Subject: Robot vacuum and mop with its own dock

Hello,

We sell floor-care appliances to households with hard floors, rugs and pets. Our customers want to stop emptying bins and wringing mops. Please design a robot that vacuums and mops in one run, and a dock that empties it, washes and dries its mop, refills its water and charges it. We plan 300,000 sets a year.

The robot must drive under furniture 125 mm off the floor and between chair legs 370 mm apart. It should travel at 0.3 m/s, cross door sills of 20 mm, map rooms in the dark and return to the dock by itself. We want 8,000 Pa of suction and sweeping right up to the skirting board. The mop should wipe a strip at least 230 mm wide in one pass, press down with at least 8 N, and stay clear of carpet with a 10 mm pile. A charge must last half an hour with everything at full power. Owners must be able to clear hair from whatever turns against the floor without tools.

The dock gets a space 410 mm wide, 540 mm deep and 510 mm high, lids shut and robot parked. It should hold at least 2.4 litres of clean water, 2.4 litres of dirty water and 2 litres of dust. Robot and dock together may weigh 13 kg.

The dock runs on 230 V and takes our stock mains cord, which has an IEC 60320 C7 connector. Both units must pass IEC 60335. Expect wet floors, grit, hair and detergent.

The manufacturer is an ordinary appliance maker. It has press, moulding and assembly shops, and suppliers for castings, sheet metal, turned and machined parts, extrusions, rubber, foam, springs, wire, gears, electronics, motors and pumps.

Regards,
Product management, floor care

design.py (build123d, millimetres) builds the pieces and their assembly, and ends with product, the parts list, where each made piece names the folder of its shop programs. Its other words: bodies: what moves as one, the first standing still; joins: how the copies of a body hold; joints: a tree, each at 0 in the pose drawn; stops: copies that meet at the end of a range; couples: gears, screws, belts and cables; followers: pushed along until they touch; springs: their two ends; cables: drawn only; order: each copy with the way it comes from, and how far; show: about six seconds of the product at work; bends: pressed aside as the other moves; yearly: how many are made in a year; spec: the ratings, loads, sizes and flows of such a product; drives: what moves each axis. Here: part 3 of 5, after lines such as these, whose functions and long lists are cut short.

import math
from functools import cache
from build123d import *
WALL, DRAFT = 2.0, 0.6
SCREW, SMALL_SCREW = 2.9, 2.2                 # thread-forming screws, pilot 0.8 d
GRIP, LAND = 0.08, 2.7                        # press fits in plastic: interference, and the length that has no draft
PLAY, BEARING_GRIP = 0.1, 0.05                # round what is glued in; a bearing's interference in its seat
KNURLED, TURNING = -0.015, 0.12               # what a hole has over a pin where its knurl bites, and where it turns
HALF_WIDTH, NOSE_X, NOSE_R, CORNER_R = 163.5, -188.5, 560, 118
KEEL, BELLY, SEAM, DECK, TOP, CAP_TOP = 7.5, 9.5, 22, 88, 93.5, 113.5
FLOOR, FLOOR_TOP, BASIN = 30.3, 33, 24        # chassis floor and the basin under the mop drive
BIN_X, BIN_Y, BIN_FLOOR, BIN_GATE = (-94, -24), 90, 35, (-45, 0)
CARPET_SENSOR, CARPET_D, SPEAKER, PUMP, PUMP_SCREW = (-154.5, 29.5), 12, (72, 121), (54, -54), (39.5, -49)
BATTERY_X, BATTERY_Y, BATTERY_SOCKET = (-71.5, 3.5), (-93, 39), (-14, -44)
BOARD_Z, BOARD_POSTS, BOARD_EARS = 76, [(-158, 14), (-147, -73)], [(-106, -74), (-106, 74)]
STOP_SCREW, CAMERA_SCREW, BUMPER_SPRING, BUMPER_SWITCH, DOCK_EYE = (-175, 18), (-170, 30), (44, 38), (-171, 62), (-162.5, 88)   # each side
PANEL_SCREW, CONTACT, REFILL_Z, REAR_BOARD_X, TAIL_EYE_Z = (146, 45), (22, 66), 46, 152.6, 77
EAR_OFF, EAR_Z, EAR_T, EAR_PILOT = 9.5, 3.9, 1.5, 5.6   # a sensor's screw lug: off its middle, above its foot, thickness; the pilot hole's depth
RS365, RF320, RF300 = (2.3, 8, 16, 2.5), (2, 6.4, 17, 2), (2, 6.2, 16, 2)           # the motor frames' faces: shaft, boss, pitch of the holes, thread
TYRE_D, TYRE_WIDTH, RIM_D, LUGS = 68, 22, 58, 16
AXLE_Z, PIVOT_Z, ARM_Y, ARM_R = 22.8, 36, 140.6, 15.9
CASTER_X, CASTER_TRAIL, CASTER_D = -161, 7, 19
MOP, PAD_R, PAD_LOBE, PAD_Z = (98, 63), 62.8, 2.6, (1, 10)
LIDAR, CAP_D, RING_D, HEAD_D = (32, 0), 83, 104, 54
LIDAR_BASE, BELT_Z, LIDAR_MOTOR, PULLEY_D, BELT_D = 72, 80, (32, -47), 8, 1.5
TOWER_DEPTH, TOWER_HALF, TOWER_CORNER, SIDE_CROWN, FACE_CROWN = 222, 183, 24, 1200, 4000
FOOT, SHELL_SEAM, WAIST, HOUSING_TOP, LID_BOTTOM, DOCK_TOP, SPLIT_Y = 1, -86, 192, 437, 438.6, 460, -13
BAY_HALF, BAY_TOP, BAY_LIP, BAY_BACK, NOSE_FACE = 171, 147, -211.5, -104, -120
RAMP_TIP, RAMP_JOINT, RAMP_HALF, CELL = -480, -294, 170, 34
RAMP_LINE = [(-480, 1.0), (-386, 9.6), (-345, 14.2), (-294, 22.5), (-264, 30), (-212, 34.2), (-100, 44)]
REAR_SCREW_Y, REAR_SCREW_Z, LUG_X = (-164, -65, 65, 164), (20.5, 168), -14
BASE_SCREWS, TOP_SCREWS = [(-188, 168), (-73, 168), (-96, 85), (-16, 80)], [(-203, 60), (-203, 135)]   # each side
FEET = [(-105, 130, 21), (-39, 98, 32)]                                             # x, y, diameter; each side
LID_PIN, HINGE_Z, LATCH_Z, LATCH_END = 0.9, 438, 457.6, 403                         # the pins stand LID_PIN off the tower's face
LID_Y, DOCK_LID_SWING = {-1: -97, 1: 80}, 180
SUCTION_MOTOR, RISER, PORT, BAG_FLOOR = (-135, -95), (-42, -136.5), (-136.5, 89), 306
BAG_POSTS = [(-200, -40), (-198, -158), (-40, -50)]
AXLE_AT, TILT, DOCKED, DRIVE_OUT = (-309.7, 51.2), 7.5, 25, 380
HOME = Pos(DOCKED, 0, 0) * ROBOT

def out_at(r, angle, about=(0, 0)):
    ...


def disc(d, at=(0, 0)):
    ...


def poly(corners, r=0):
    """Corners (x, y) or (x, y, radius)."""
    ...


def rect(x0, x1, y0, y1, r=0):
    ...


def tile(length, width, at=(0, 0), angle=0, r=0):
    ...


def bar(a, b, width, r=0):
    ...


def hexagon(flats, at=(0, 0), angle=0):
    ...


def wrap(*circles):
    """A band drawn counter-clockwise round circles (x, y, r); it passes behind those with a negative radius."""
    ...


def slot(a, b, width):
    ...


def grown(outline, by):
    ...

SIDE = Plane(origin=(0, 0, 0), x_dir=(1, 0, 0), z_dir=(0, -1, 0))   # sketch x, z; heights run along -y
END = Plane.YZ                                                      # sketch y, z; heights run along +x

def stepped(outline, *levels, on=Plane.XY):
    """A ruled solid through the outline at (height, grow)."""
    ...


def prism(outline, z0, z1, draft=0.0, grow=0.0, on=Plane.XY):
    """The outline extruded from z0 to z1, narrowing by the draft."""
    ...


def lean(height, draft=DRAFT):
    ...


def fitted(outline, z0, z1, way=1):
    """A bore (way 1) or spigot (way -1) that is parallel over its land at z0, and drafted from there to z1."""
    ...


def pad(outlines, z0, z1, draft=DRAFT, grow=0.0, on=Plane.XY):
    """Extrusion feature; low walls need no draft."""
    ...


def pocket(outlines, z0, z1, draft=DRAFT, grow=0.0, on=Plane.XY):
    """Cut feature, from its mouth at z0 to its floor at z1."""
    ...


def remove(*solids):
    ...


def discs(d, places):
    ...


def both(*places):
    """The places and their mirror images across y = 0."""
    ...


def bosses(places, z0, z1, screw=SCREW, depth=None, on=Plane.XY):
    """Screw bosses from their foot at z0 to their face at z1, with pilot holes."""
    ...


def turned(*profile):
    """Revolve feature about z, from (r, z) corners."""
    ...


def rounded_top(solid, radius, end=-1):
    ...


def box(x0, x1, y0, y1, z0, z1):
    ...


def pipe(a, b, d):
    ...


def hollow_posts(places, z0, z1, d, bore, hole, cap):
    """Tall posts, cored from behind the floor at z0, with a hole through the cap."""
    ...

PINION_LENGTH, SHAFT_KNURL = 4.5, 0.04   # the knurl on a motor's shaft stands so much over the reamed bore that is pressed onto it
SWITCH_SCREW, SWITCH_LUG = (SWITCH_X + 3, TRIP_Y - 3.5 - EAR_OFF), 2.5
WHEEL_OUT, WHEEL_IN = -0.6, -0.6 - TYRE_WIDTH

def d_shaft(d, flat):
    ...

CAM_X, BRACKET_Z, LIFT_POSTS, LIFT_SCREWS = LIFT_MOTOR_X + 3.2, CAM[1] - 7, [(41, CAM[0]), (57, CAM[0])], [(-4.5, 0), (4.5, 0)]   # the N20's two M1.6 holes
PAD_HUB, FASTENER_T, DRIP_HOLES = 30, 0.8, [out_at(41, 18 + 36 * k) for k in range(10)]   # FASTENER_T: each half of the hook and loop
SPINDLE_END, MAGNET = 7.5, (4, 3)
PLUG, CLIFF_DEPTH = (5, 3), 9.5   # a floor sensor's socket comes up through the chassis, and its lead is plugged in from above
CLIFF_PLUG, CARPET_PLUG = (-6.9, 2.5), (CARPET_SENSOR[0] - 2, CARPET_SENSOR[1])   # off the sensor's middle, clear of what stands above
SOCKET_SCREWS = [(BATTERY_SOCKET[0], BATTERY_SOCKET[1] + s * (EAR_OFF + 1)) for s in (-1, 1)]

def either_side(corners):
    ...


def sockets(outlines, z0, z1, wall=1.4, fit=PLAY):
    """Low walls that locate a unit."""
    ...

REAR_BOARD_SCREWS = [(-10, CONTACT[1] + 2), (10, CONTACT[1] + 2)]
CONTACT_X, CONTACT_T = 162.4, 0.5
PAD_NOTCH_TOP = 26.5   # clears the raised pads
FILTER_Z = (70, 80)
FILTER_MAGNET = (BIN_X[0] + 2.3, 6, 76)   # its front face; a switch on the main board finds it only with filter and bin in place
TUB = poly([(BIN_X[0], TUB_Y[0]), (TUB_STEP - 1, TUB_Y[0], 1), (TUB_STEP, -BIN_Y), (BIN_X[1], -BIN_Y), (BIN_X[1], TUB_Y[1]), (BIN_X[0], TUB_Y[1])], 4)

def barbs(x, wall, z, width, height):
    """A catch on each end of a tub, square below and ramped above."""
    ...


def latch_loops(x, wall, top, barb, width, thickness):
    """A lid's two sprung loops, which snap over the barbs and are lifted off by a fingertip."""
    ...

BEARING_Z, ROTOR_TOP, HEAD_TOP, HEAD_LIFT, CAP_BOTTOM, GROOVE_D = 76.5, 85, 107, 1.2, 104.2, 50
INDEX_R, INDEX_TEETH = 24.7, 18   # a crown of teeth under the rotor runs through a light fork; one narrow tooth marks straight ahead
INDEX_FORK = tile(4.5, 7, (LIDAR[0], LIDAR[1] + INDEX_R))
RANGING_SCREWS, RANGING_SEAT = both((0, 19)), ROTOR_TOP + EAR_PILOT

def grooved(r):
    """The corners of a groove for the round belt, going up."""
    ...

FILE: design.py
def make_lidar_rotor():
    r, bore = GROOVE_D / 2, (37 - BEARING_GRIP) / 2
    with BuildPart() as rotor:
        turned((bore + 0.4, BEARING_Z), (bore + 2.1, BEARING_Z), (bore + 2.3, ROTOR_TOP - 1.5), (r - 1.5, ROTOR_TOP - 1.5), (r - 1.4, BEARING_Z + 1), (r + 1.5, BEARING_Z + 1), *grooved(r),
               (r + 1.5, ROTOR_TOP - 1.5), (HEAD_D / 2, ROTOR_TOP - 1.5), (HEAD_D / 2, ROTOR_TOP), (16, ROTOR_TOP), (16, BEARING_Z + 7), (bore, BEARING_Z + 7), (bore, BEARING_Z + 7 - LAND), (bore + 0.3, BEARING_Z + 6.6 - LAND))
        angles = [90 + 360 * k / INDEX_TEETH for k in range(INDEX_TEETH)]
        add([prism(tile(1.3, 4.3 if k else 2, out_at(INDEX_R, a), a), BEARING_Z + 1, BEARING_Z - 1.8, 1) for k, a in enumerate(angles)])
        bosses(RANGING_SCREWS, ROTOR_TOP, RANGING_SEAT, SMALL_SCREW, EAR_PILOT)
    return rotor.part


def lidar_eyes():
    return [pipe((-40, y, 99), (-18, y, 99), d) for y, d in ((-8, 9), (9, 6))]


def make_lidar_head():
    with BuildPart() as head:
        add(rounded_top(prism(disc(HEAD_D), ROTOR_TOP, HEAD_TOP, 1), 1.5))
        pocket(disc(HEAD_D - 3), ROTOR_TOP, HEAD_TOP - 1.5, 1)
        remove(*lidar_eyes())
    return head.part


def make_lidar_pulley():
    r, bore = PULLEY_D / 2, RF300[0] / 2
    with BuildPart() as pulley:
        turned((bore, -2.5), (r + 1, -2.5), (r + 1, -0.8), (r, -0.8), (r, 0.8), (r + 1, 0.8), (r + 1, 2.5), (bore, 2.5))
    return pulley.part


def lidar_belt():
    way = wrap((*LIDAR, (GROOVE_D + BELT_D) / 2), (*LIDAR_MOTOR, (PULLEY_D + BELT_D) / 2))().moved(Pos(0, 0, BELT_Z))
    with BuildPart() as belt:
        add(Solid.sweep(Face(Wire.make_circle(BELT_D / 2, Plane(way @ 0, z_dir=way % 0))), way))
    return belt.part


# ---------------------------------------------------------------- circuit boards
BOARD_T = 1.6
MAIN_BOARD = [(-165, -62), (-150, -79), (-101, -79), (-101, 79), (-150, 79), (-165, 62)]
REAR_BOARD = [(-45, 56), (45, 56), (45, 83), (-45, 83)]
DOCK_BOARD = [(-92, -45), (-48, -45), (-48, 45), (-92, 45)]
# sockets in each board's own plane: x, y, and for the main board the way that the mouth faces
MAIN_SOCKETS = {"battery": (-135.5, -79, 270), "left wheel": (-119, -79, 270), "right wheel": (-117.8, 79, 90), "blower": (-134.3, 79, 90), "roller": (-146.7, 79, 90),
                "rear": (-165, -46, 180), "left sensors": (-165, -23, 180), "camera": (-165, -10.5, 180), "lidar": (-165, 1.5, 180), "right sensors": (-165, 30, 180),
                "tail eye": (-165, 44.5, 180), "brush": (-165, 55.5, 180)}
REAR_SOCKETS = {"speaker": (-35, 60), "lift sensor": (-25.5, 60), "lift motor": (-16.5, 60), "pump": (-9, 60), "mop motor": (-1.5, 60), "loom": (24, 60)}
DOCK_SOCKETS = {"supply": (-55, -4), "dryer": (-70, 39), "wash pump": (-70, -39), "air pump": (-53, -26), "contacts": (-87, 16), "beacon": (-87, -16),
                "dirty level": (-87, 29), "clean level": (-87, -30), "well probe": (-87, 1)}
DOCK_BOARD_SCREWS = both((-88, 41), (-52, 41))
CONTACT_HOLES, TAIL_EYE_HOLE = [(s * CONTACT[0], CONTACT[1] + 6.75) for s in (-1, 1)], 8


def bare_board(corners, holes):
    with BuildPart() as board:
        pad(poly(corners), 0, BOARD_T)
        pocket(holes, 0, BOARD_T)
    return board.part


def make_main_board():
    return bare_board(MAIN_BOARD, discs(3.2, BOARD_POSTS + BOARD_EARS) + [disc(3, (MAIN_SOCKETS["battery"][0], -73.8))])


def make_rear_board():
    return bare_board([(-y, z) for y, z in REAR_BOARD], discs(2.4, REAR_BOARD_SCREWS) + discs(2.2, CONTACT_HOLES) + [disc(TAIL_EYE_HOLE, (0, TAIL_EYE_Z))])


def make_dock_board():
    return bare_board(DOCK_BOARD, discs(3.2, DOCK_BOARD_SCREWS))


# ---------------------------------------------------------------- dock
MIDDLE = -TOWER_DEPTH / 2


def face_x(way, proud=0.0):
    """The x that stands so far proud of the tower's back (way 1) or front (way -1)."""
    return MIDDLE + way * (TOWER_DEPTH / 2 + proud)


def tower_circles():
    """The crowned faces and sides, and the corners between them, counter-clockwise from the back."""
    a, b = 0, TOWER_HALF - TOWER_CORNER
    for _ in range(12):
        a = math.sqrt((FACE_CROWN - TOWER_CORNER) ** 2 - b * b) - FACE_CROWN + TOWER_DEPTH / 2
        b = math.sqrt((SIDE_CROWN - TOWER_CORNER) ** 2 - a * a) - SIDE_CROWN + TOWER_HALF
    half = [(TOWER_DEPTH / 2 - FACE_CROWN, 0, FACE_CROWN), (a, b, TOWER_CORNER), (0, TOWER_HALF - SIDE_CROWN, SIDE_CROWN), (-a, b, TOWER_CORNER)]
    return [(MIDDLE + k * x, k * y, r) for k in (1, -1) for x, y, r in half]


def half_tower(side):
    circles, r = tower_circles(), 5.5
    y = SPLIT_Y + side * (r + 0.4)
    x = math.sqrt((FACE_CROWN - r) ** 2 - y * y) - FACE_CROWN + TOWER_DEPTH / 2
    return wrap(*(circles[:5] if side > 0 else circles[4:] + circles[:1]), (MIDDLE - side * x, y, r), (MIDDLE + side * x, y, r))


TOWER = wrap(*tower_circles())
BAY_STEP, SKIN, BASE_TOP, MOUNT_Z = -140, 3.0, FOOT + 2, 16
BAY_HALF_LINE = [(RAMP_JOINT - 0.8, BAY_HALF), (-211, BAY_HALF - 0.2), (-196, 158), (BAY_STEP, 157), (BAY_STEP, 118), (BAY_BACK, 104, 25)]
ROUND_AT, ROUND_R, GROOVE_TOP, CLIPS = (-178.5, 62), 81.6, 6, (68, 63, 58, 29, 25, 8)   # the wash basin's round back corners; the clips' angles on them
ROUND_HALF_LINE = [*BAY_HALF_LINE[:2], (ROUND_AT[0] - 2.5, ROUND_AT[1] + ROUND_R), (ROUND_AT[0] + ROUND_R, ROUND_AT[1] + ROUND_R, ROUND_R)]
BAY, ROUND = (poly(half + [(c[0], -c[1], *c[2:]) for c in half[::-1]]) for half in (BAY_HALF_LINE, ROUND_HALF_LINE))
SUMP_FLANKS = either_side([(-103, 58.4), (-69.8, 44.6), (-69.8, 62), (-103, 62)])
WELL, WELL_FLOOR = wrap((-177.5, -64, 66), (-177.5, 64, 66), (-195, 70, 66), (-195, -70, 66)), 12
TRAY_LINE = [(-270, 24.4), (-211, 32.1), (-195, 38.5), (-100, 51)]
RAMP_HOOKS = (-127, -46, 46, 127)
POCKET_X, POCKET_R = -277, 36   # the docked wheels have rolled over the pockets' front edge, and lean on it at 16 degrees: 3 N toward the tail's stop
HOOD_SCREWS = both((-88, 54))
HOOK_WINDOWS = [rect(y - 5.5, y + 5.5, 8.9, 12.4) for y in RAMP_HOOKS]
DOCK_UNITS = {"supply": both((-30, 53)), "water pump": [(-72, -54), (-72, -94)], "air pump": [(-42, -70), (-42, -114)], "dryer": [(-66, 58), (-66, 126)]}   # their screws


def docked(x, y, z):
    """Where a point of the robot lies when it has backed right in."""
    return (HOME * Pos(x, y, z)).position


def under(line, drop=0.0, half=200):
    """All below a side profile."""
    return prism(poly([(line[0][0], -30)] + [(x, z - drop, *r) for x, z, *r in line] + [(line[-1][0], -30)]), -half, half, on=SIDE)


def slope(drop):
    line = [(RAMP_TIP - 5, 0.8)] + [(x, z, 150) for x, z in RAMP_LINE[1:-1]] + [RAMP_LINE[-1]]
    return under(line, drop)


def lanes(grow):
    # level tracks that funnel the wheels in
    x, z = AXLE_AT
    run = prism(slot((x - 40, z), (x + DOCKED, z), TYRE_D), -170, 170, grow=grow, on=SIDE)
    inner, outer = ARM_Y + WHEEL_IN - 1.6, ARM_Y + WHEEL_OUT + 1.6
    funnel = either_side([(x - 40, inner - 8), (x - 6, inner), (-230, inner), (-230, outer), (x - 6, outer), (x - 40, outer + 8)])
    return [run & prism(outline, 40, 5, 3, grow) for outline in funnel]


def platform(inset):
    well = stepped(WELL, (WELL_FLOOR - inset, inset - 9), (46, inset + 2))
    sump = prism(rect(-165, BAY_BACK - 4.3 + 3 * inset, -60, 60, 5), 46, BASE_TOP - inset * 1.5, 1, inset)
    finger = prism(poly([(-275, -14, 4), (-245, -26), (-245, 26), (-275, 14, 4)]), 34, 20 - inset, 10, inset)          # to lift the tray out by
    z = AXLE_AT[1] - TYRE_D / 2 + math.sqrt(POCKET_R ** 2 - (POCKET_X - RAMP_JOINT) ** 2)
    trough = prism(disc(2 * POCKET_R, (POCKET_X, z)), -170, 170, grow=inset, on=SIDE)
    spans = [(ARM_Y + WHEEL_IN - 1.65, ARM_Y + WHEEL_OUT + 1.65, 3), (ARM_Y + 3.4, 160, DRAFT)]                          # for the tyre, and beside it under the arm
    pockets = [trough & prism(rect(-320, -230, s * y0, s * y1), 40, 5, draft, inset) for y0, y1, draft in spans for s in (-1, 1)]
    block = prism(ROUND, FOOT, 60, DRAFT, -1 - inset) & prism(rect(-400, BAY_BACK, -200, 200), FOOT, 60, DRAFT, -1 - inset)
    return (block & slope(inset)).cut(well, sump, finger, *pockets)


def screw_lugs(ys, foot, z):
    """Upright lugs with a boss toward the back, for the rear shell's screws."""
    way = math.copysign(1, z - foot)
    pad([rect(LUG_X - 9.6, LUG_X - 7, y - 6, y + 6) for y in ys], foot, z + way * 5)
    add([prism(poly([(LUG_X - 8, foot), (LUG_X - 19, foot), (LUG_X - 8, z - way * 3)]), -y - 0.9, -y + 0.9, on=SIDE) & prism(rect(-60, 0, y - 0.85, y + 0.85), foot, z, 0.5) for y in ys])
    bosses([(y, z) for y in ys], LUG_X - 8, LUG_X, depth=8.5, on=END)


def make_dock_floor():
    """The basin is moulded in one with the floor, so the round seam and its clips are grooves and pockets."""
    ribs = [rect(RAMP_JOINT, end, s * y - 1.1, s * y + 1.1) for y, end in ((21, -130), (55, -130), (84, -90), (111, -90), (148, -242)) for s in (-1, 1)] + [rect(x - 1.1, x + 1.1, -170, 170) for x in (-269, -242)]
    ribs = [prism(o, 46, FOOT, 0.5) for o in ribs]
    clips = [tile(5.4, 2.8, (x, s * y), s * a) for a in CLIPS for x, y in [out_at(ROUND_R + 3.2, a, ROUND_AT)] for s in (-1, 1)]
    corners = lambda x, y: Compound([prism(rect(x, 0, s * y, s * 200), FOOT, 20, DRAFT) for s in (-1, 1)])
    low, high, roof = both(*BASE_SCREWS[:2], BASE_SCREWS[3]), both(BASE_SCREWS[2]), GROOVE_TOP + WALL
    with BuildPart() as floor:
        pad(TOWER, FOOT, BASE_TOP, grow=-SKIN - 0.3)
        add(platform(0))
        pad(rect(RAMP_JOINT - 15, RAMP_JOINT + 1, -166.5, 166.5), FOOT - 1, BASE_TOP, 0)
        add((prism(ROUND, BASE_TOP, roof, DRAFT, 3) & corners(-190, 61)).solids())
        pad(clips + SUMP_FLANKS + discs(8, high), BASE_TOP, roof, grow=2.2)
        bosses([at for screws in DOCK_UNITS.values() for at in screws] + DOCK_BOARD_SCREWS + HOOD_SCREWS, BASE_TOP, MOUNT_Z, depth=8.5)
        remove(platform(SKIN).cut(*ribs))
        remove(*[s for hollow in (prism(ROUND, FOOT, GROOVE_TOP, DRAFT, -1 - SKIN) & corners(BAY_BACK - 6, 63.6)).solids() for s in hollow.cut(*ribs).solids()])
        remove(*(prism(ROUND, FOOT, GROOVE_TOP, DRAFT, 1).cut(prism(ROUND, GROOVE_TOP, FOOT, DRAFT, -0.8)) & corners(-188, 63.6)).solids())
        pocket(clips + SUMP_FLANKS + discs(8, high), FOOT, GROOVE_TOP)
        for y in RAMP_HOOKS:
            x = RAMP_JOINT - SKIN - 0.2
            add(prism(poly([(x - 1.6, 2), (x, 2), (x, 9), (x + 0.7, 9), (x + 0.7, 9.5), (x - 0.4, 12), (x - 1.4, 12)]), -y - 5, -y + 5, on=SIDE))
            pocket(rect(x, x + 1.3, y - 5.5, y + 5.5), FOOT - 1, BASE_TOP, 0)
        screw_lugs(REAR_SCREW_Y, BASE_TOP, REAR_SCREW_Z[0])
        pad(discs(9.6, low), BASE_TOP, BASE_TOP + 2.4)
        pocket(discs(6.4, low), FOOT, BASE_TOP + 0.6)
        pocket(discs(SCREW + 0.3, low), BASE_TOP, BASE_TOP + 2.4)
        pocket(discs(SCREW + 0.3, high), GROOVE_TOP, roof)
        pocket([rect(RAMP_JOINT - 13, RAMP_JOINT - 2, s * y + k - 0.6, s * y + k + 0.6) for y in (69, 163) for k in (-1.4, 1.4) for s in (-1, 1)], FOOT - 1, FOOT - 0.3)
    return floor.part


CASTER_HOME = docked(CASTER_X + CASTER_TRAIL, 0, CASTER_D / 2)
HUMP_FOOT, HUMP_TOP, HUMP_HALF = (RAMP_TIP - 1, 0.4), (CASTER_HOME.X, CASTER_HOME.Z - CASTER_D / 2), 36   # one slope of 10 degrees, which the hanging wheels can draw the caster up


def ramp_body(inset):
    hump = under([HUMP_FOOT, (*HUMP_TOP, 60), (-398, 11.7, 30), (-376, 9.5)], inset, 40) & prism(rect(-490, -360, -HUMP_HALF, HUMP_HALF), 0, 14, 35, -inset * 1.2)
    outline = poly([(RAMP_TIP, -RAMP_HALF, 22), (RAMP_JOINT, -RAMP_HALF), (RAMP_JOINT, RAMP_HALF), (RAMP_TIP, RAMP_HALF, 22)])
    return (prism(outline, 0, 30, DRAFT, -inset) & slope(inset).fuse(hump)).cut(*lanes(inset))


def make_ramp():
    pitch = CELL * math.sqrt(3) / 2
    cells = [hexagon(CELL - 1.6, (RAMP_JOINT - 37 - pitch * i, CELL * (k + 0.5 * (i % 2 == 0)))) for i in range(-1, 6) for k in range(-5, 6 - (i % 2 == 0))]
    treads = [rect(x, x + 2, s * (112 if x < -350 else 150), s * 166) for x in range(-461, RAMP_JOINT - 4, 8) for s in (-1, 1)]
    with BuildPart() as ramp:
        add(ramp_body(0))
        pocket(poly([HUMP_FOOT, HUMP_TOP, (HUMP_FOOT[0], HUMP_TOP[1])]), -HUMP_HALF, HUMP_HALF, 0, on=SIDE)   # the slope runs out through the lip
        add((Compound([prism(o, 3, 30) for o in treads]) & slope(-0.8).cut(slope(0.5))).solids())
        room = ramp_body(SKIN)
        remove(*(room & Compound([prism(o, 0, 25, DRAFT) for o in cells]) & prism(rect(-470, RAMP_JOINT - 17, -175, 175), 0, 30, DRAFT)).solids())
        remove(room & prism(rect(RAMP_JOINT - 15.4, 0, -175, 175), 0, 30, DRAFT))
        pocket(rect(RAMP_JOINT - 4, RAMP_JOINT + 1, -166.9, 166.9), 0, BASE_TOP, 0)
        pocket([rect(RAMP_TIP + 13, RAMP_TIP + 14, s * 30, s * 166) for s in (-1, 1)], 0, 0.4)   # the line of its front lip
        pocket(HOOK_WINDOWS, RAMP_JOINT + 1, RAMP_JOINT - SKIN - 0.6, 0, on=END)
    return ramp.part


def make_wash_tray():   # as the robot backs in, its lowered pads climb the tray and lift the tail to its ledge
    top = lambda drop: under(TRAY_LINE, drop)
    hub = (docked(MOP[0], 0, 0).X, MOP[1])
    with BuildPart() as tray:
        add(prism(WELL, WELL_FLOOR, 60, 1, -10) & top(0))
        add([prism(bar(out_at(14, a, at), out_at(50, a, at), 2.4), 20, 60) & top(-1.5) for at in both(hub) for a in range(0, 360, 60)])
        remove(prism(WELL, WELL_FLOOR, 60, 1, -12.6) & top(2.6))
        pocket([disc(7, out_at(34, a, at)) for at in both(hub) for a in range(30, 360, 60)] + [rect(-139, -127, -7, 7, 3)], 60, WELL_FLOOR - 1)
    return tray.part


def bay(grow):
    nose = prism(rect(-42, 42, 86, 134, 6), BAY_BACK + 5, NOSE_FACE + grow, 3, -grow, END)
    mouth = prism(rect(-BAY_HALF - 0.3, BAY_HALF + 0.3, -30, BAY_TOP, 12), -226, BAY_BACK + 5, DRAFT, grow, END)
    return (prism(BAY, -5, 160, grow=grow) & mouth).cut(nose)

def channel(start, screws, z0, z1, land=2.7):
    """A screw boss drawn out along x to the wall at start; z0 is the face that the screws come from. Gives its body and what a slide cores out."""
    (first, y), last = screws[0], screws[-1][0]
    way, up = math.copysign(1, last - start), math.copysign(1, z1 - z0)
    body = prism(rect(y - 3.2, y + 3.2, z0 - up * 3, z1), last + way * 3.2, start, -0.5, on=END) & box(-300, 10, -200, 200, z0, z1 + up * 5)
    spans = zip([start + way * (land - 3.2)] + [x for x, _ in screws], [x for x, _ in screws])
    rooms = [prism(rect(a + way * 3.2, b - way * 3.2, y - 1.7, y + 1.7), z0, z1 - up * 1.6, DRAFT) for a, b in spans if (b - a) * way > 9]
    return body, rooms + [prism(o, z0, z1 - up * 1.2) for o in discs(0.8 * SCREW, screws)]


def channels(shell):
    foot, raised = (BASE_TOP + 2.4, BASE_TOP + 12.5), (GROOVE_TOP + WALL, GROOVE_TOP + WALL + 10)
    sided = lambda places, s: [(x, s * y) for x, y in places]
    if shell == "rear":
        return [channel(-1.5, sided(BASE_SCREWS[3:], s), *foot) for s in (-1, 1)], []
    return ([channel(start, sided(screws, s), *ends, land=6.2) for start, screws, ends in ((-207, BASE_SCREWS[:2], foot), (BAY_BACK + 0.5, BASE_SCREWS[2:3], raised)) for s in (-1, 1)],
            [channel(-220 + (at[1] > 100), sided([at], s), WAIST, WAIST - 10) for at in TOP_SCREWS for s in (-1, 1)])


CONTACT_AT, NOZZLE_AT = docked(CONTACT_X + CONTACT_T, *CONTACT), docked(HALF_WIDTH + 0.8, 0, REFILL_Z)
BEACON, WALL_NOZZLES, JET_TIP = tile(22, 6, (0, 126), r=2), [(-20, 57), (20, 57), (-34, 57)], -118   # two wash jets, and the air pump's outlet
DRAIN, PROBE, DIP_X, BARB_END = (0, 50), (12, 50), -114, BAY_BACK + SKIN + 8
TAIL_STOP, TAIL_LEDGE = docked(HALF_WIDTH, 0, PAD_NOTCH_TOP).X + 0.03, docked(HALF_WIDTH - WALL, 0, PAD_NOTCH_TOP).Z - 0.05


def tail_ledge():
    """A fin between the pads. The rear panel's edge rides up it and rests on it, which sets the height of contacts, valve and flap whatever the springs do."""
    root = BAY_BACK + 1
    side = poly([(root, 59), (-154, 60), (-154, 61), (TAIL_STOP - 18, TAIL_LEDGE - 6.4), (TAIL_STOP - 3, TAIL_LEDGE, 4), (TAIL_STOP, TAIL_LEDGE), (TAIL_STOP, TAIL_LEDGE + 4), (root, TAIL_LEDGE + 4.4)])
    return prism(side, -3, 3, on=SIDE) & prism(rect(-1.6, 1.6, 0, WAIST), root, -160, 0.5, on=END)


def basin_reliefs():
    """Where the bay's wall steps up over the floor's grooves, and over the basin's round corners."""
    return [prism(rect(-112, -88, s * 53, s * 90), 0, GROOVE_TOP + WALL, DRAFT) for s in (-1, 1)] + [prism(rect(-150, -90, s * 89, s * 151), 0, 50, DRAFT) & under([(-160, 39.3), (-80, 46.3)]) for s in (-1, 1)]


def make_front_shell():
    room = prism(TOWER, 0, 200, grow=-SKIN) & prism(rect(-179.6, 179.6, -50, 250), SHELL_SEAM + 1, -230, 0.5, on=END)
    lower, upper = channels("front")
    with BuildPart() as shell:
        add(prism(TOWER, FOOT, WAIST) & box(-300, SHELL_SEAM - 0.15, -200, 200, 0, 200))
        remove(room.cut(bay(SKIN)))
        add([body for body, _ in lower + upper])
        remove(bay(0), prism(TOWER, 0, BASE_TOP, grow=-SKIN), *[r for _, rooms in lower + upper for r in rooms])
        remove(*basin_reliefs())
        pocket(discs(3, both((-203.3, 169.3))), BASE_TOP, BASE_TOP + 11)
        pocket(discs(3, both((-100.1, 85))), GROOVE_TOP, GROOVE_TOP + 10.5)
        add([prism(rect(s * 130, s * 158.5, 41.6, 44.6), BAY_STEP + 1, -194, DRAFT, on=END).cut(prism(ROUND, 0, 60, grow=-3)) for s in (-1, 1)])   # shelves close the corners beside the basin
        remove(prism(poly([(-226, BAY_TOP + 6), (-226, BAY_TOP - 3), (-217.5, BAY_TOP - 3)]), -150, 150, on=SIDE) & prism(TOWER, 0, 200, grow=2).cut(prism(TOWER, 0, 200, grow=-1.2)))
        pocket(rect(-240, BAY_LIP, -20, BAY_TOP, 7), -190, 190, 0, on=SIDE)
        pocket(disc(28, PORT), BAY_STEP - 1, BAY_STEP + 4, 0, on=END)
        pocket([disc(8 + PLAY, (y, at.Z)) for at in (CONTACT_AT, NOZZLE_AT) for y in {at.Y, -at.Y}] + [BEACON], NOSE_FACE - 1, NOSE_FACE + 4, 0, on=END)
        vents = [rect(s * y, s * (y + 3), 50, 62, 1) for y in range(52, 80, 6) for s in (-1, 1)]                    # the dryer blows out over both pads
        pocket(discs(6.5, WALL_NOZZLES + [DRAIN, PROBE]) + vents, BAY_BACK - 1, BAY_BACK + 4, 0, on=END)
        pocket([rect(y, y + 3, 100, 136, 1) for y in range(123, 152, 6)], BAY_STEP - 1, BAY_STEP + 4, 0, on=END)     # and draws in here, high up and beside them
        add(tail_ledge())
    return shell.part


DUCT_BACK, HOOD_TOP = -88.1, 44


def make_dryer_duct():   # an arch on the back of the bay's wall, from the dryer to both sets of vents
    arch = poly([(-82, 46.5), (-48, 46.5), (-48, 65), (48, 65), (48, 46.5), (82, 46.5), (82, 84), (-82, 84)], 3)
    with BuildPart() as duct:
        pad(arch, BAY_BACK + SKIN, DUCT_BACK, on=END)
        pocket(arch, BAY_BACK + SKIN, DUCT_BACK - 1.8, grow=-1.8, on=END)
        pocket(rect(52, 79, 49.5, 64, 2), DUCT_BACK - 1.8, DUCT_BACK, on=END)
    return duct.part


def hood_body(inset, back=-45.5):
    return prism(poly([(-96.5, -49.5, 3), (back, -49.5), (back, 49.5), (-96.5, 49.5, 3)]), MOUNT_Z, HOOD_TOP - inset, DRAFT, -inset)


def make_board_hood():   # keeps a leak off the dock's board; the leads come in under its eaves
    with BuildPart() as hood:
        add(hood_body(0))
        pad([slot(at, (at[0], 0.85 * at[1]), 8) for at in HOOD_SCREWS], MOUNT_Z, MOUNT_Z + WALL)
        remove(hood_body(WALL, 0), prism(poly([(-83, 0), (-53, 0), (-54, 38, 3), (-82, 38, 3)]), -60, 60, on=SIDE))
        pocket(discs(SCREW + 0.3, HOOD_SCREWS), MOUNT_Z, MOUNT_Z + WALL)
    return hood.part


CORD_WELL, INLET_AT, INLET_FLANGE = rect(82, 143, 61, 147, 11), (113, 127), -35
INLET_SCREWS = [(INLET_AT[0], INLET_AT[1] + k * 14.5) for k in (-1, 1)]


def make_rear_shell():
    screws = [(y, z) for y in REAR_SCREW_Y for z in REAR_SCREW_Z]
    lower, _ = channels("rear")
    with BuildPart() as shell:
        add(prism(TOWER, FOOT, WAIST) & box(SHELL_SEAM + 0.15, 10, -200, 200, 0, 200))
        remove(prism(TOWER, 0, 200, grow=-SKIN).cut(*[prism(o, 0, LUG_X, DRAFT, on=END) for o in discs(11, screws)], prism(CORD_WELL, 0, -25 - SKIN, 10, SKIN, END)))
        add([body for body, _ in lower])
        remove(*[r for _, rooms in lower for r in rooms])
        pocket(rect(-8, 8, 0, BASE_TOP + 1), -SKIN - 1, 0.6 - SKIN, on=END)                                          # clears the floor's gate mark
        pocket(discs(7.4, screws), 0, LUG_X + WALL, on=END)
        pocket(discs(SCREW + 0.3, screws), LUG_X + WALL, LUG_X, on=END)
        pocket(CORD_WELL, 0, -25, 10, on=END)
        pocket(tile(12.3, 20.3, INLET_AT, r=2), -25, -25 - SKIN, 0, on=END)                                          # IEC 60320 C8
        bosses(INLET_SCREWS, -25 - WALL, INLET_FLANGE, depth=8.5, on=END)
        remove(prism(poly([(54, 101), (54, 146), (-49, 146), (-54, 141), (-54, 101)], 1), -2, 1, on=END).cut(prism(TOWER, 0, 200, grow=-0.4)))   # rating label's recess
    return shell.part


HOUSING_FLOOR, KNUCKLE, LEAF, LEAF_WALL = WAIST + SKIN, 1.9, 24, 2.1
HINGE_PIN, LATCH_PIN = (2, 14), (1.5, 8)   # diameter and length
HINGE_LUG = HINGE_PIN[1] / 2
TANK_PLACES, TANK_REST, TANK_FOOT, MOUNT_D = [(-164, 85), (-61, 85)], WAIST + 5, 11, 116   # dirty, clean; a tank's foot is deeper than its spigots
TANK_Z, LEVEL_HOLE = TANK_REST + TANK_FOOT, (MIDDLE, -1)
TANK_KEY = 15   # a rib this far off a tank's middle enters the notches in its foot, so that it seats one way round only
LEVELS = [(TANK_PLACES[0][0], TANK_Z + 168), (TANK_PLACES[1][0], TANK_Z + 16)]   # x and z of the sensors: dirty tank full, clean tank there and not empty
PORT_OFF, SPIGOT, SOCKET_END = 70, 10, WAIST - 3
TANK_PORTS = [(x, y + k * PORT_OFF) for x, y in TANK_PLACES for k in (-1, 1)]   # dirty water in, air out; clean water out, vent
FEED_CUP, FEED_Z = {-1: SUCTION_MOTOR, 1: (MIDDLE, 44)}, REAR_SCREW_Z[1] - 5
GRILLE, GRILLE_BACK = [rect(-73, -40, 205 + 3.4 * k, 206.6 + 3.4 * k, 0.6) for k in range(25)], rect(-5.3, -2, -77, -36)


def lid_pin_rooms(side, way, z, pin, fit):
    """Holes for the two pins of a hinge or latch, from each side."""
    x, y = face_x(way, LID_PIN), LID_Y[side]
    return [pipe((x, y + k * (LEAF - pin[1] / 2 - 0.2), z), (x, y + k * 260, z), pin[0] + fit) for k in (-1, 1)]


def catch_window(side):
    return rect(LID_Y[side] - 8.5, LID_Y[side] + 8.5, 421, 426.7)


SCOOP_Z, SCOOP_HALF, SCOOP_DEPTH, SCOOP_WALL, LATCH_RECESS = (384, 414), 26, 9.5, 1.5, 1.7   # depths from the tower's face


def scoop_window(side):
    """Tapered, so that a finger only presses the scoop tighter."""
    return prism(rect(LID_Y[side] - SCOOP_HALF, LID_Y[side] + SCOOP_HALF, *SCOOP_Z, 4), face_x(side, -LATCH_RECESS), face_x(side, -5), 3, on=END)


def make_latch_scoop():
    """The finger's room under a latch; x points away from the tower. A piece of its own, as it would lock the housing on its core."""
    mouth = rect(-SCOOP_HALF, SCOOP_HALF, *SCOOP_Z, 4)
    ramp = poly([(3, SCOOP_Z[0] - 10), (-SCOOP_DEPTH, SCOOP_Z[0] + 9, 4), (-SCOOP_DEPTH, SCOOP_Z[1] + 9), (3, SCOOP_Z[1] + 9)])
    body = lambda inset: prism(mouth, -LATCH_RECESS, -SCOOP_DEPTH - 1, 3, -PLAY / 2 - inset, END) & prism(ramp, -40, 40, grow=-inset, on=SIDE)
    with BuildPart() as scoop:
        add(body(0))
        remove(body(SCOOP_WALL))
    return scoop.part


def housing_body(side):
    """side -1: the left one, hinged at the back; side 1: the right one, hinged in front."""
    outline, hinge, y = half_tower(side), -side, LID_Y[side]
    with BuildPart() as housing:
        pad(outline, WAIST, HOUSING_TOP, 0)
        pocket(rect(face_x(hinge, -1.3), face_x(hinge, 3), y - LEAF - 0.2, y + LEAF + 0.2), HOUSING_TOP, HINGE_Z - 2.3)
        corners = [(-3, 429), (2.8, 436), (2.8, HINGE_Z + KNUCKLE, 1.8), (-1, HINGE_Z + KNUCKLE, 1.8), (-1, HOUSING_TOP), (-3, HOUSING_TOP)]
        lug = poly([(face_x(hinge, proud), *rest) for proud, *rest in corners])
        add([prism(lug, -y + k * (LEAF + 0.3), -y + k * (LEAF + HINGE_LUG), on=SIDE) for k in (-1, 1)])
        pocket(outline, HOUSING_TOP, HOUSING_FLOOR, 0.5, -2.25)
        remove(*lid_pin_rooms(side, hinge, HINGE_Z, HINGE_PIN, KNURLED))
        pad(disc(13, FEED_CUP[side]), WAIST, FEED_Z)                                                         # the melt comes in here
        pocket(disc(7.6, FEED_CUP[side]), HOUSING_FLOOR, FEED_Z + WALL)
        pocket(rect(y - SCOOP_HALF - 0.4, y + SCOOP_HALF + 0.4, SCOOP_Z[0] - 0.4, 445, 4.4), face_x(side, 0.5), face_x(side, -LATCH_RECESS), on=END)
        remove(scoop_window(side))
        pocket(catch_window(side), face_x(side), face_x(side, -5), 0, on=END)
        screw_lugs([v for v in REAR_SCREW_Y if v * side > 0], WAIST, REAR_SCREW_Z[1])
        pocket(discs(SCREW + 0.3, [(x, side * v) for x, v in TOP_SCREWS]), WAIST, HOUSING_FLOOR)
    return housing.part


def make_bag_housing():
    with BuildPart() as housing:
        add(housing_body(-1))
        hollow_posts(BAG_POSTS, WAIST, BAG_FLOOR - 8, 12, 8.4, 0.8 * SCREW, WALL)
        pad(discs(2.2 * SCREW, BAG_POSTS), BAG_FLOOR - 8, BAG_FLOOR)
        pocket(discs(0.8 * SCREW, BAG_POSTS), BAG_FLOOR, BAG_FLOOR - 10)
        sockets(disc(MOUNT_D, SUCTION_MOTOR), HOUSING_FLOOR, HOUSING_FLOOR + 2.8, 1.1)
        pocket([disc(33, RISER), disc(12, (-58, -80))], WAIST, HOUSING_FLOOR)
        remove(prism(rect(-75.5, -37.5, 202, 291, 3), -2, 1, on=END).cut(prism(half_tower(-1), 200, 300, grow=-0.9)))
        pad(GRILLE_BACK, HOUSING_FLOOR, 292, 0.55)
        pocket(GRILLE, 1, -5.5, 0, on=END)
    return housing.part


def make_tank_housing():
    with BuildPart() as housing:
        add(housing_body(1))
        pad([rect(x - 49, x + 49, y + k - 0.9, y + k + 0.9) for x, y in TANK_PLACES for k in (-55, 0, 55)], HOUSING_FLOOR, TANK_REST)
        pad([tile(98, 1.8, (x, y + TANK_KEY)) for x, y in TANK_PLACES], HOUSING_FLOOR, TANK_Z - 0.5)
        pad([tile(1.8, 60, (MIDDLE, TANK_PLACES[0][1]))], HOUSING_FLOOR, TANK_REST + 12)
        pad(disc(12, LEVEL_HOLE), HOUSING_FLOOR, HOUSING_FLOOR + 8)   # a collar keeps spills from the sensors' leads
        pocket(disc(9, LEVEL_HOLE), HOUSING_FLOOR + 8, WAIST)
        pocket(discs(14 + PLAY, TANK_PORTS), WAIST, HOUSING_FLOOR)
    return housing.part


def hinge_leaf(side, inset):
    """It stands so far out that, wide open, it lies flat on the housing's crowned face."""
    proud = 2 * LID_PIN + (abs(LID_Y[side]) - LEAF) ** 2 / (2 * FACE_CROWN)
    half = LEAF - HINGE_LUG * inset / LEAF_WALL
    return rect(face_x(-side, -8), face_x(-side, proud - inset), LID_Y[side] - half, LID_Y[side] + half)


def latch_swells(side, inset=0.0, core=0.0):
    """The rim swells out to the latch's face on each side of it; inset: its grooves; core: its hollow."""
    root = -3.4 - 1.5 * core
    corners = [(root, LEAF + 0.3 + core), (2.8 - inset, LEAF + 0.3 + core), (2.8 - inset, LEAF + 5.7 - inset / 2), (root, LEAF + 14.5 - 1.9 * inset + core)]
    return [poly([(face_x(side, proud), LID_Y[side] + k * across) for proud, across in corners]) for k in (-1, 1)]


def dock_lid(side):
    outline, hinge, y = half_tower(side), -side, LID_Y[side]
    grooves = [LID_BOTTOM + 2.2 + 2.7 * k for k in range(7)]
    with BuildPart() as lid:
        pad([outline, hinge_leaf(side, 0), *latch_swells(side)], LID_BOTTOM, DOCK_TOP, 0)
        kept = [grown(outline, -0.5), rect(face_x(hinge, -8), face_x(hinge, 3), y - LEAF, y + LEAF), *latch_swells(side, 0.5)]
        remove(*[s for z in grooves for s in prism(outline, z, z + 1.1, grow=6).cut(*[prism(o, z, z + 1.1) for o in kept]).solids()])
        pocket(latch_swells(side, 2.4, 2), LID_BOTTOM, LATCH_Z - 2.6)
        remove(prism(outline, LID_BOTTOM, DOCK_TOP - SKIN, DRAFT, -2.6), prism(hinge_leaf(side, LEAF_WALL), LID_BOTTOM, DOCK_TOP - SKIN, DRAFT))
        add([pipe((face_x(hinge, LID_PIN), y + k * (LEAF - HINGE_LUG + 0.1), HINGE_Z), (face_x(hinge, LID_PIN), y + k * LEAF, HINGE_Z), 2 * KNUCKLE) for k in (-1, 1)])
        pocket([rect(face_x(hinge, -1.4), face_x(hinge, 3), y + k * LEAF, y + k * (LEAF + HINGE_LUG + 0.4)) for k in (-1, 1)], LID_BOTTOM, HINGE_Z + 3.6)
        pocket(rect(y - LEAF - 0.3, y + LEAF + 0.3, LATCH_Z - 3, DOCK_TOP + 1), face_x(side, 0.5), face_x(side, -1.2), on=END)
        add([prism(outline, HOUSING_TOP, LID_BOTTOM, grow=-0.6).cut(prism(outline, HOUSING_TOP, LID_BOTTOM, grow=-2.6)) & prism(tile(20, 8, (face_x(side), y + k * 45)), HOUSING_TOP, LID_BOTTOM) for k in (-1, 1)])
        remove(*lid_pin_rooms(side, hinge, HINGE_Z, HINGE_PIN, TURNING), *lid_pin_rooms(side, side, LATCH_Z, LATCH_PIN, KNURLED))
    return lid.part


def make_bag_lid():
    return dock_lid(-1)


def make_tank_lid():
    return dock_lid(1)


def make_latch():
    """Built about its pins; x points away from the tower."""
    with BuildPart() as latch:
        pad(rect(-LEAF, LEAF, LATCH_END - LATCH_Z, 0, 1.5), -0.4, KNUCKLE, on=END)
        add(pipe((0, -LEAF, 0), (0, LEAF, 0), 2 * KNUCKLE))
        catch = [(0, 423.1), (-6.8, 423.2), (-6.8, 424.4), (-3.8, 426.5), (0, 426.55)]   # its ramp draws the lid onto the gasket
        pad(poly([(x, z - LATCH_Z) for x, z in catch]), -8, 8, 0, on=SIDE)
        pad(rect(-8, 8, 415 - LATCH_Z, 417 - LATCH_Z), 0, -LID_PIN - LATCH_RECESS, on=END)
        remove(*latch_holes())
    return latch.part


def latch_holes():
    return [pipe((0, k * (LEAF - LATCH_PIN[1] / 2 - 0.2), 0), (0, k * 60, 0), LATCH_PIN[0] + TURNING) for k in (-1, 1)]


DOCK_TANK_Y, DOCK_TANK_HEIGHT, TANK_LATCH, TANK_BARB = 87, 205, 30, 14   # a latch's width, and its barb's depth under the rim
DOCK_TANK = rect(-50.5, 50.5, -DOCK_TANK_Y, DOCK_TANK_Y, 20)
TANK_HANDLE, TANK_GRIP = poly([(-51, WALL), (51, WALL), (47, 36, 12), (-47, 36, 12)]), poly([(-47.7, WALL + 1, 1), (47.7, WALL + 1, 1), (44.2, 32.9, 9), (-44.2, 32.9, 9)])


def make_dock_tank():
    with BuildPart() as tank:
        pad(DOCK_TANK, DOCK_TANK_HEIGHT, -TANK_FOOT)
        pocket(DOCK_TANK, -TANK_FOOT, 0, grow=-lean(DOCK_TANK_HEIGHT + TANK_FOOT) - 1.8)
        pocket(tile(120, 8, (0, TANK_KEY)), -TANK_FOOT, 0, 10)
        add(barbs(0, DOCK_TANK_Y - 0.1, DOCK_TANK_HEIGHT - TANK_BARB, TANK_LATCH - 6.8, 1))
        remove(rounded_top(prism(DOCK_TANK, DOCK_TANK_HEIGHT, SKIN, DRAFT, -SKIN), 2, 0))
        pad(discs(SPIGOT + 4.4, both((0, PORT_OFF))), SKIN, 7, 1.5)
        remove(*[fitted(o, 0, 7) for o in discs(SPIGOT + PLAY, both((0, PORT_OFF)))])
    return tank.part


def make_dock_tank_cap():
    with BuildPart() as cap:
        pad(DOCK_TANK, 0, WALL)
        add(prism(DOCK_TANK, 0, -8, DRAFT, -SKIN - 2).cut(prism(DOCK_TANK, -8, 0, DRAFT, -SKIN - 3.9)))
        add(prism(TANK_HANDLE, -12, 12, on=END) & prism(rect(-11, 11, -60, 60), WALL, 40, 1))
        pocket(TANK_GRIP, 11.5, -11.5, on=END)
        pad(rect(-44.5, 44.5, -53, -51.4), 0, -16)                                                          # baffle beside the water inlet
        latch_loops(0, DOCK_TANK_Y, WALL, -TANK_BARB, TANK_LATCH, 2)
    return cap.part


LIP_TIP, LIP_ROOT, LIP_FOOT = -1, -4.2, -7.8   # heights on the cap's skirt
LIP_WALL, LIP_BEND = 0.9, 0.5   # the lip's thickness, and how far the tank bends it in


def make_tank_seal():   # a band with a flared lip: its cone leads the cap in, and the dirty tank's vacuum presses it to the wall
    tip, root = LIP_BEND - SKIN, -SKIN - 0.4
    with BuildPart() as band:
        add(stepped(DOCK_TANK, (LIP_TIP, tip), (LIP_TIP - 0.4, tip), (LIP_ROOT, root), (LIP_FOOT, root - 0.5)))
        remove(stepped(DOCK_TANK, (LIP_TIP, tip - LIP_WALL), (LIP_ROOT, root - LIP_WALL)))
        pocket(DOCK_TANK, 0, LIP_FOOT, grow=-SKIN - 2)
    return band.part


STANDPIPE_LENGTH = DOCK_TANK_HEIGHT - 8 + SPIGOT


def make_standpipe():   # it ends above the water, so a tank lifts out without a drip
    with BuildPart() as tube:
        pad(disc(SPIGOT), 0, STANDPIPE_LENGTH, 0)
        pocket(disc(SPIGOT - 3), 0, STANDPIPE_LENGTH, 0)
    return tube.part


def make_tank_socket():   # takes a tank's spigot from above and a hose barb from below
    bore, end, top = SPIGOT / 2 - 0.4, SOCKET_END - HOUSING_FLOOR, TANK_Z - HOUSING_FLOOR - 1.5
    with BuildPart() as socket:
        turned((bore + 0.8, top), (7, top), (7.2, 1.5), (10, 1.5), (10, 0), (7, 0), (7, end), (2.8, end), (2.8, 0), (bore, 0), (bore, top - 1))
    return socket.part


NOZZLE_LIP = NOZZLE_AT.X - NOSE_FACE - 1.5


def make_fill_nozzle():   # a thin flared lip, which the docked robot's valve spreads by 1.5 with about 1 N
    nose = NOZZLE_LIP
    with BuildPart() as nozzle:
        turned((6.7, nose), (7.6, nose), (4.8, nose + 3), (4.8, 0), (4.2, 0), (4.2, 9), (3.8, 10), (2.8, 10), (2.8, 4), (1, 4), (1, nose + 3.4), (3.7, nose + 3))
    return nozzle.part


BAG_BOX, BAG_BOX_TOP = rect(-211, -11, -172, -24, 18), DOCK_TOP - SKIN - 3.2
BAG_FLANGE, BAG_FLANGE_THICK, BAG_FLANGE_INSET = BAG_BOX_TOP - 2, 4, 3.8   # its top lies below the lid's gasket, and its edge inside the lid's skirt


def make_bag_box():
    with BuildPart() as holder:
        pad(BAG_BOX, BAG_BOX_TOP, BAG_FLOOR)
        pad(half_tower(-1), BAG_FLANGE, BAG_FLANGE - BAG_FLANGE_THICK, grow=-BAG_FLANGE_INSET)   # holds the rim under the gasket against the suction
        pocket(BAG_BOX, BAG_BOX_TOP, BAG_FLOOR + SKIN, grow=-SKIN)
        pad([tile(1.8, 100, (x, -98)) for x in (-192, -80, -68)], BAG_FLOOR + SKIN, BAG_FLOOR + SKIN + 4)
        add(prism(tile(88, 88, SUCTION_MOTOR), BAG_FLOOR + SKIN, BAG_FLOOR + SKIN + 2.8).cut(prism(tile(84.4, 84.4, SUCTION_MOTOR), BAG_FLOOR, BAG_BOX_TOP)))   # frames the filter
        pocket([disc(31.2, RISER)] + discs(SCREW + 0.3, BAG_POSTS) + [disc(14, out_at(r, a, SUCTION_MOTOR)) for r, a in [(0, 0)] + [(19, 60 * k) for k in range(6)]], BAG_FLOOR, BAG_FLOOR + SKIN)
    return holder.part


BAG_INLET, BAG_BACK, COLLAR = 420, -61.5, 8.5


def make_bag_riser():   # takes the dust up to the bag's top, so that it can't fall back down the hose
    foot, top, spigot = BAG_FLOOR + SKIN, BAG_INLET + 21, (RISER[1], BAG_INLET)
    with BuildPart() as riser:
        pad(disc(38.4, RISER), foot, top, 0.5)
        pad(disc(45, RISER), foot, foot + WALL)
        pad(disc(34, spigot), RISER[0], BAG_BACK - COLLAR, on=END)
        pocket(disc(33.4, RISER), foot, top - WALL, 0.5)
        pocket(disc(29.6, spigot), BAG_BACK - COLLAR, RISER[0] - 1, on=END)
    return riser.part


def make_lid_gasket():
    with BuildPart() as gasket:
        pad(BAG_BOX, 0, 5, 0, 3)
        pocket(BAG_BOX, 0, 5, 0, -5)
    return gasket.part


def make_motor_filter():
    with BuildPart() as foam:
        pad(rect(-42, 42, -42, 42, 5), 0, 4, 0)
    return foam.part


def make_motor_mount():   # its flange is squeezed from 6.8 to 6
    with BuildPart() as mount:
        turned((40, 0), (MOUNT_D / 2, 0), (MOUNT_D / 2, 14), (54.6, 14), (54.6, 6.8), (40, 6.8))
    return mount.part


SHROUD_WINDOW, SHROUD_WINDOW_TOP = poly([(0, 0), out_at(90, -14), out_at(90, 34)]), 62


def make_motor_shroud():   # damps the motor's noise and leads its air to the grille
    height = BAG_FLOOR - HOUSING_FLOOR
    with BuildPart() as shroud:
        pad(disc(MOUNT_D), 0, height, 1, lean(height, 1) + SKIN)
        pocket(disc(MOUNT_D), 0, height, 1, lean(height, 1))
        remove(prism(SHROUD_WINDOW, 0, SHROUD_WINDOW_TOP, 3.5))
    return shroud.part


def make_dust_port():   # its body stays 2 clear of the docked robot, which bends a thin lip all round the flap by 1
    y, z = PORT
    mouth = rect(y - 7, y + 12.5, z - 19, z + 29, 3)
    robot = lambda clear: [prism(disc(2 * (HALF_WIDTH + clear)), SEAM - 50, TOP + 20, DRAFT, lean(50)).moved(HOME), box(0, 72, -200, 200, 0, 120).moved(HOME)]
    with BuildPart() as port:
        pad(rect(y - 15, y + 15, z - 32, z + 32, 6), -222, BAY_STEP, 0, on=END)
        remove(*robot(2))
        pad(mouth, -222, BAY_STEP, 0, 0.9, END)
        pad(disc(28.8, PORT), BAY_STEP, BAY_STEP + 14, 0, on=END)
        pocket([mouth, rect(y - 11, y + 11, z - 29, z - 23, 2)], -222, BAY_STEP - 2.5, 0, on=END)
        pocket(disc(23.5, PORT), BAY_STEP - 12, BAY_STEP + 14, 0, on=END)
        remove(*robot(-1))
    return port.part


def foot(d):
    with BuildPart() as rubber:
        pad(disc(d), 0, FOOT)
    return rubber.part


def make_front_foot():
    return foot(FEET[0][2])


def make_rear_foot():
    return foot(FEET[1][2])


# ---------------------------------------------------------------- bought parts, to their outer sizes
def round_part(*profile):
    with BuildPart() as part:
        turned(*profile)
    return part.part


def ring(outside, inside, z0, z1):
    return round_part((inside / 2, z0), (outside / 2, z0), (outside / 2, z1), (inside / 2, z1))


def unit(bodies, holes=()):
    with BuildPart() as part:
        add(bodies)
        if holes:
            remove(*holes)
    return part.part


def pan_screw(d, length, head, height, point):
    tip = (0.1 * d, -length) if point > 0.5 else (d / 2 - point, -length)
    with BuildPart() as screw:
        turned((0, -length), tip, (d / 2, point - length), (d / 2, 0), (head / 2, 0), (head / 2, 0.55 * height), (0.33 * head, height), (0, height))
        pocket([tile(0.5 * head, 0.12 * head, angle=a) for a in (0, 90)], height, 0.45 * height)
    return screw.part


def tapping(d, length):
    return pan_screw(d, length, 1.9 * d, 0.83 * d, 0.8 * d)


def dowel(d, length):
    r, c = d / 2, 0.1 * d
    return round_part((0, 0), (r - c, 0), (r, c), (r, length - c), (r - c, length), (0, length))


def motor_can(d, length, face, encoder=False):
    shaft, boss, pitch, thread = face
    bodies = [prism(disc(d), -length, 0), prism(disc(boss), 0, 1.5)] + ([prism(disc(22), -length - 1.2, -length)] if encoder else [])
    return unit(bodies, [prism(disc(shaft + 0.1), -length - 2, 2), prism(disc(ARMATURE_D + 0.8), 1.5 - length, -4.5)] + [prism(disc(thread, (0, k * pitch / 2)), -4, 0) for k in (-1, 1)])


def motor_rotor(length, face, reach=6.5, encoder=False):
    magnet = [prism(disc(12), -length - 3.4, -length - 1.5)] if encoder else []
    return unit([prism(disc(face[0]), -length - 3.4 * encoder + 0.5, reach), prism(disc(face[0] + SHAFT_KNURL), reach - 4, reach), prism(disc(ARMATURE_D), 2 - length, -5), *magnet])


MOTOR_D, MOTOR_LENGTH, SMALL_MOTOR_D, ARMATURE_D = 27.7, 32.6, 24.4, 16


def lift_motor():
    return unit([prism(rect(-6, 6, -5, 5), -9, 0), prism(disc(12), -24, -9) & box(-6, 6, -5, 5, -24, 0), prism(disc(4), 0, 0.7)],
                [prism(disc(3.1), -8, 1)] + [prism(o, -3, 0) for o in discs(1.6, LIFT_SCREWS)])


def lift_motor_shaft():
    return unit([prism(disc(3), -7.9, 1.9), prism(d_shaft(3, 1), 1.9, 10)])


def battery():
    (x0, x1), (y0, y1), d = BATTERY_X, BATTERY_Y, 18.75
    cells = [pipe((x0 + d * (k + 0.5), y0, 0), (x0 + d * (k + 0.5), y1, 0), d) for k in range(4)]
    return unit(cells + [box(x0 + d / 2, x1 - d / 2, y0, y1, -6.5, 6.5), box(x0 + 12, x1 - 12, y0 + 10, y1 - 25, 0, d / 2)])


FAN_SNOUT, BLOWER_HEIGHT, CONTACT_STROKE = 40, 31, 3   # FAN_SNOUT: the way the blower exhausts


def blower():
    return unit([prism(disc(64), 0, 22), prism(disc(36), 22, BLOWER_HEIGHT), prism(bar(out_at(10, FAN_SNOUT), out_at(62, FAN_SNOUT), 22), 3, 20)],
                [prism(disc(58), 2, 20), prism(disc(24), 0, 2), prism(disc(3.1), 20, 29), prism(bar(out_at(10, FAN_SNOUT), out_at(63, FAN_SNOUT), 19), 4.5, 18.5)])


def impeller():
    return unit([prism(disc(50), 17.5, 19.9), prism(disc(3), 14, 28.9)] + [prism(bar(out_at(11, 40 * k), out_at(24, 40 * k + 35), 1), 4, 18) for k in range(9)])


def cliff_sensor():
    return unit([prism(tile(22, 8), 0, -CLIFF_DEPTH), prism(tile(*PLUG, CLIFF_PLUG), 0, 5)], [prism(disc(5, (x, 0)), -CLIFF_DEPTH, 1 - CLIFF_DEPTH) for x in (-4.5, 4.5)])


def carpet_sensor():   # its shoulder rests on the bottom cover
    return unit([prism(disc(CARPET_D, CARPET_SENSOR), 13.8, FLOOR), prism(disc(CARPET_D - 2, CARPET_SENSOR), BELLY + WALL, 13.8), prism(tile(*PLUG, CARPET_PLUG, 90), FLOOR, FLOOR + 5)])


def index_sensor():
    return unit([prism(INDEX_FORK, LIDAR_BASE - 3, BEARING_Z + 0.7)], [prism(tile(6, 2.6, (LIDAR[0], LIDAR[1] + INDEX_R)), LIDAR_BASE + WALL, BEARING_Z + 1)])


def pad_fastener():
    return unit([prism(disc(108), 0, FASTENER_T)], [prism(o, 0, FASTENER_T) for o in [disc(PAD_HUB + 2)] + discs(7, DRIP_HOLES)])

def dosing_pump():
    ear = prism(slot(PUMP_SCREW, PUMP, 7.5), FLOOR_TOP + 2.9, FLOOR_TOP + 2.9 + WALL)
    nipples = [prism(disc(3.2, (PUMP[0] + x, PUMP[1] + y)), FLOOR_TOP + 18, FLOOR_TOP + 22) for x, y in PUMP_NIPPLES]
    return unit([prism(disc(20, PUMP), FLOOR_TOP, FLOOR_TOP + 18), ear, *nipples], [prism(disc(3.2, PUMP_SCREW), FLOOR, FLOOR_TOP + 9)])


def lugged(bodies, root, holes, z, rooms=()):
    """A unit with a screw lug from its root out to each hole."""
    return unit([*bodies, *[prism(slot(root, at, 4.8), z, z + EAR_T) for at in holes]], [*rooms, *[prism(o, z, z + EAR_T) for o in discs(SMALL_SCREW + 0.2, holes)]])


def light_fork():
    return lugged([prism(tile(6, 12), 0, 11)], (0, 0), [(0, EAR_OFF)], EAR_Z, [prism(tile(7, 3.2), 4.5, 11)])


def dock_eye():
    return lugged([prism(tile(5, 12), 0, 28)], (0, 0), [(0, EAR_OFF)], EAR_Z)


def battery_socket():
    return lugged([prism(tile(8, 14, BATTERY_SOCKET), FLOOR, FLOOR_TOP + EAR_Z + EAR_T)], BATTERY_SOCKET, SOCKET_SCREWS, FLOOR_TOP + EAR_Z)


def ranging_module():
    return lugged([box(-18, 14, -15, 15, ROTOR_TOP, 104), pipe((-21.5, -8, 99), (-18, -8, 99), 8), pipe((-21.5, 9, 99), (-18, 9, 99), 5)], (0, 0), RANGING_SCREWS, RANGING_SEAT)


def microswitch():
    return lugged([box(-6, 0, -6.4, 6.4, 0, 6.5)], (-3, 0), [(-3, -EAR_OFF)], SWITCH_LUG, [box(-4.4, 1, 1.9, 5.1, 2.15, 4.35)])


def switch_plunger():
    return unit([box(-2, 2.6, 2, 5, 2.25, 4.25)])


def camera():
    x, y = CAMERA_SCREW
    return unit([box(-179, -166, -24, 24, 42, 70), box(x - 4, x + 4, -y - 4, y + 4, 42, 44), pipe((-182, -14, 59), (-179, -14, 59), 13), pipe((-181, 14, 59), (-179, 14, 59), 9)],
                [prism(o, 40, 45) for o in discs(3.2, both(CAMERA_SCREW))])


def bin_filter():
    frame = prism(TUB, DECK, FILTER_Z[0], DRAFT, GRIP / 2 - 2.1) & box(-100, 0, -100, 100, 0, FILTER_Z[1])
    magnet_seat = prism(disc(MAGNET[0] - GRIP, FILTER_MAGNET[1:]), BIN_X[0], FILTER_MAGNET[0] + MAGNET[1], on=END)
    return unit([frame.cut(box(-60, 0, -100, 100, 71.5, 90))], [magnet_seat] + [box(BIN_X[0] + 6, -64, y, y + 2.5, 72, 80) for y in range(-76, 76, 6)])


PUMP_NIPPLES, DOCK_NIPPLES = [(-3, -5), (-1, 3), (6, 3)], {"water pump": [(8, 0), (0, 8), (0, -8), (-8, 0)], "air pump": [(7, 0), (-7, 0)]}
PUMP_TOPS = {"water pump": 72, "air pump": 68}


def footed(body, screws):
    """A unit on a flange with two holes."""
    return unit([prism(slot(*screws, 9), MOUNT_Z, MOUNT_Z + WALL), *body], [prism(o, 0, MOUNT_Z + WALL) for o in discs(3.2, screws)])


def pump_place(name, dx=0, dy=0):
    (x, y0), (_, y1) = DOCK_UNITS[name]
    return x + dx, (y0 + y1) / 2 + dy


def dock_pump(name):
    at, top = pump_place(name), PUMP_TOPS[name]
    nipples = [prism(disc(4.5, pump_place(name, *nipple)), top, top + 8) for nipple in DOCK_NIPPLES[name]]
    return footed([prism(disc(24, at), MOUNT_Z, top - 25), prism(disc(28, at), top - 25, top), *nipples], DOCK_UNITS[name])


def dryer():
    return footed([pipe((-88, 92, 41), (-60, 92, 41), 60), box(-88, -60, 70, 114, MOUNT_Z, 41), box(-88, -73, 50, 82, 46, 66)], DOCK_UNITS["dryer"])


def suction_motor():
    return round_part((0, 0), (55, 0), (55, 12), (40, 16), (40, 55), (55, 60), (55, 99), (18, 99), (18, 92), (0, 92))


def dust_hose():
    y, z = PORT
    way = Wire([Edge.make_line((BAY_STEP + 3, y, z), (RISER[0] - 45, y, z)), Edge.make_tangent_arc((RISER[0] - 45, y, z), (1, 0, 0), (RISER[0], y, z + 45)), Edge.make_line((RISER[0], y, z + 45), (RISER[0], y, BAG_FLOOR + 19))])
    start = Plane(way @ 0, z_dir=(1, 0, 0))
    return unit([Solid.sweep(Face(Wire.make_circle(16.02, start), [Wire.make_circle(13.98, start)]), way)])


def dust_bag():
    outline, z, inlet = rect(-196, BAG_BACK, -164, -32, 8), BAG_FLOOR + SKIN + 4, (RISER[1], BAG_INLET)
    collar = prism(tile(40, 50, inlet), BAG_BACK - 4, BAG_BACK - 1, on=END)
    flap = box(BAG_BACK - 38, BAG_BACK - 3, RISER[1] - 18, RISER[1] + 18, BAG_INLET + 17.5, BAG_INLET + 18.5)   # the spigot holds it open
    return unit([prism(outline, z, z + 138)], [prism(outline, z + 1.5, z + 136.5, grow=-1.5).cut(collar, flap), prism(disc(33, inlet), BAG_BACK - 5, BAG_BACK, on=END)])


def hose_barb():
    return round_part((1.5, 5), (2.85, 5), (2.85, 0), (4.5, 0), (4.5, -1.5), (2, -1.5), (2, -5.5), (2.5, -5.5), (1.9, -9), (1.5, -9))


def wall_fitting(nose):
    """Flange, body and barb of a fitting that goes through the bay's back wall, along z."""
    return [(1.3, nose), (2.4, nose), (2.4, -2), (4.5, -2), (4.5, 0), (3.2, 0), (3.2, SKIN), (2, SKIN), (2, SKIN + 4.5), (2.5, SKIN + 4.5), (1.9, SKIN + 8), (1.3, SKIN + 8)]


def drain_elbow():
    (y, z), dip = DRAIN, (DIP_X, DRAIN[0])
    return unit([Pos(BAY_BACK, y, z) * ALONG_X * round_part(*wall_fitting(DIP_X - BAY_BACK)), prism(disc(6, dip), BASE_TOP + 2.5, z + 3)],
                [prism(disc(4, dip), BASE_TOP, z + 1.5), pipe((DIP_X, y, z), (BAY_BACK, y, z), 2.6)])
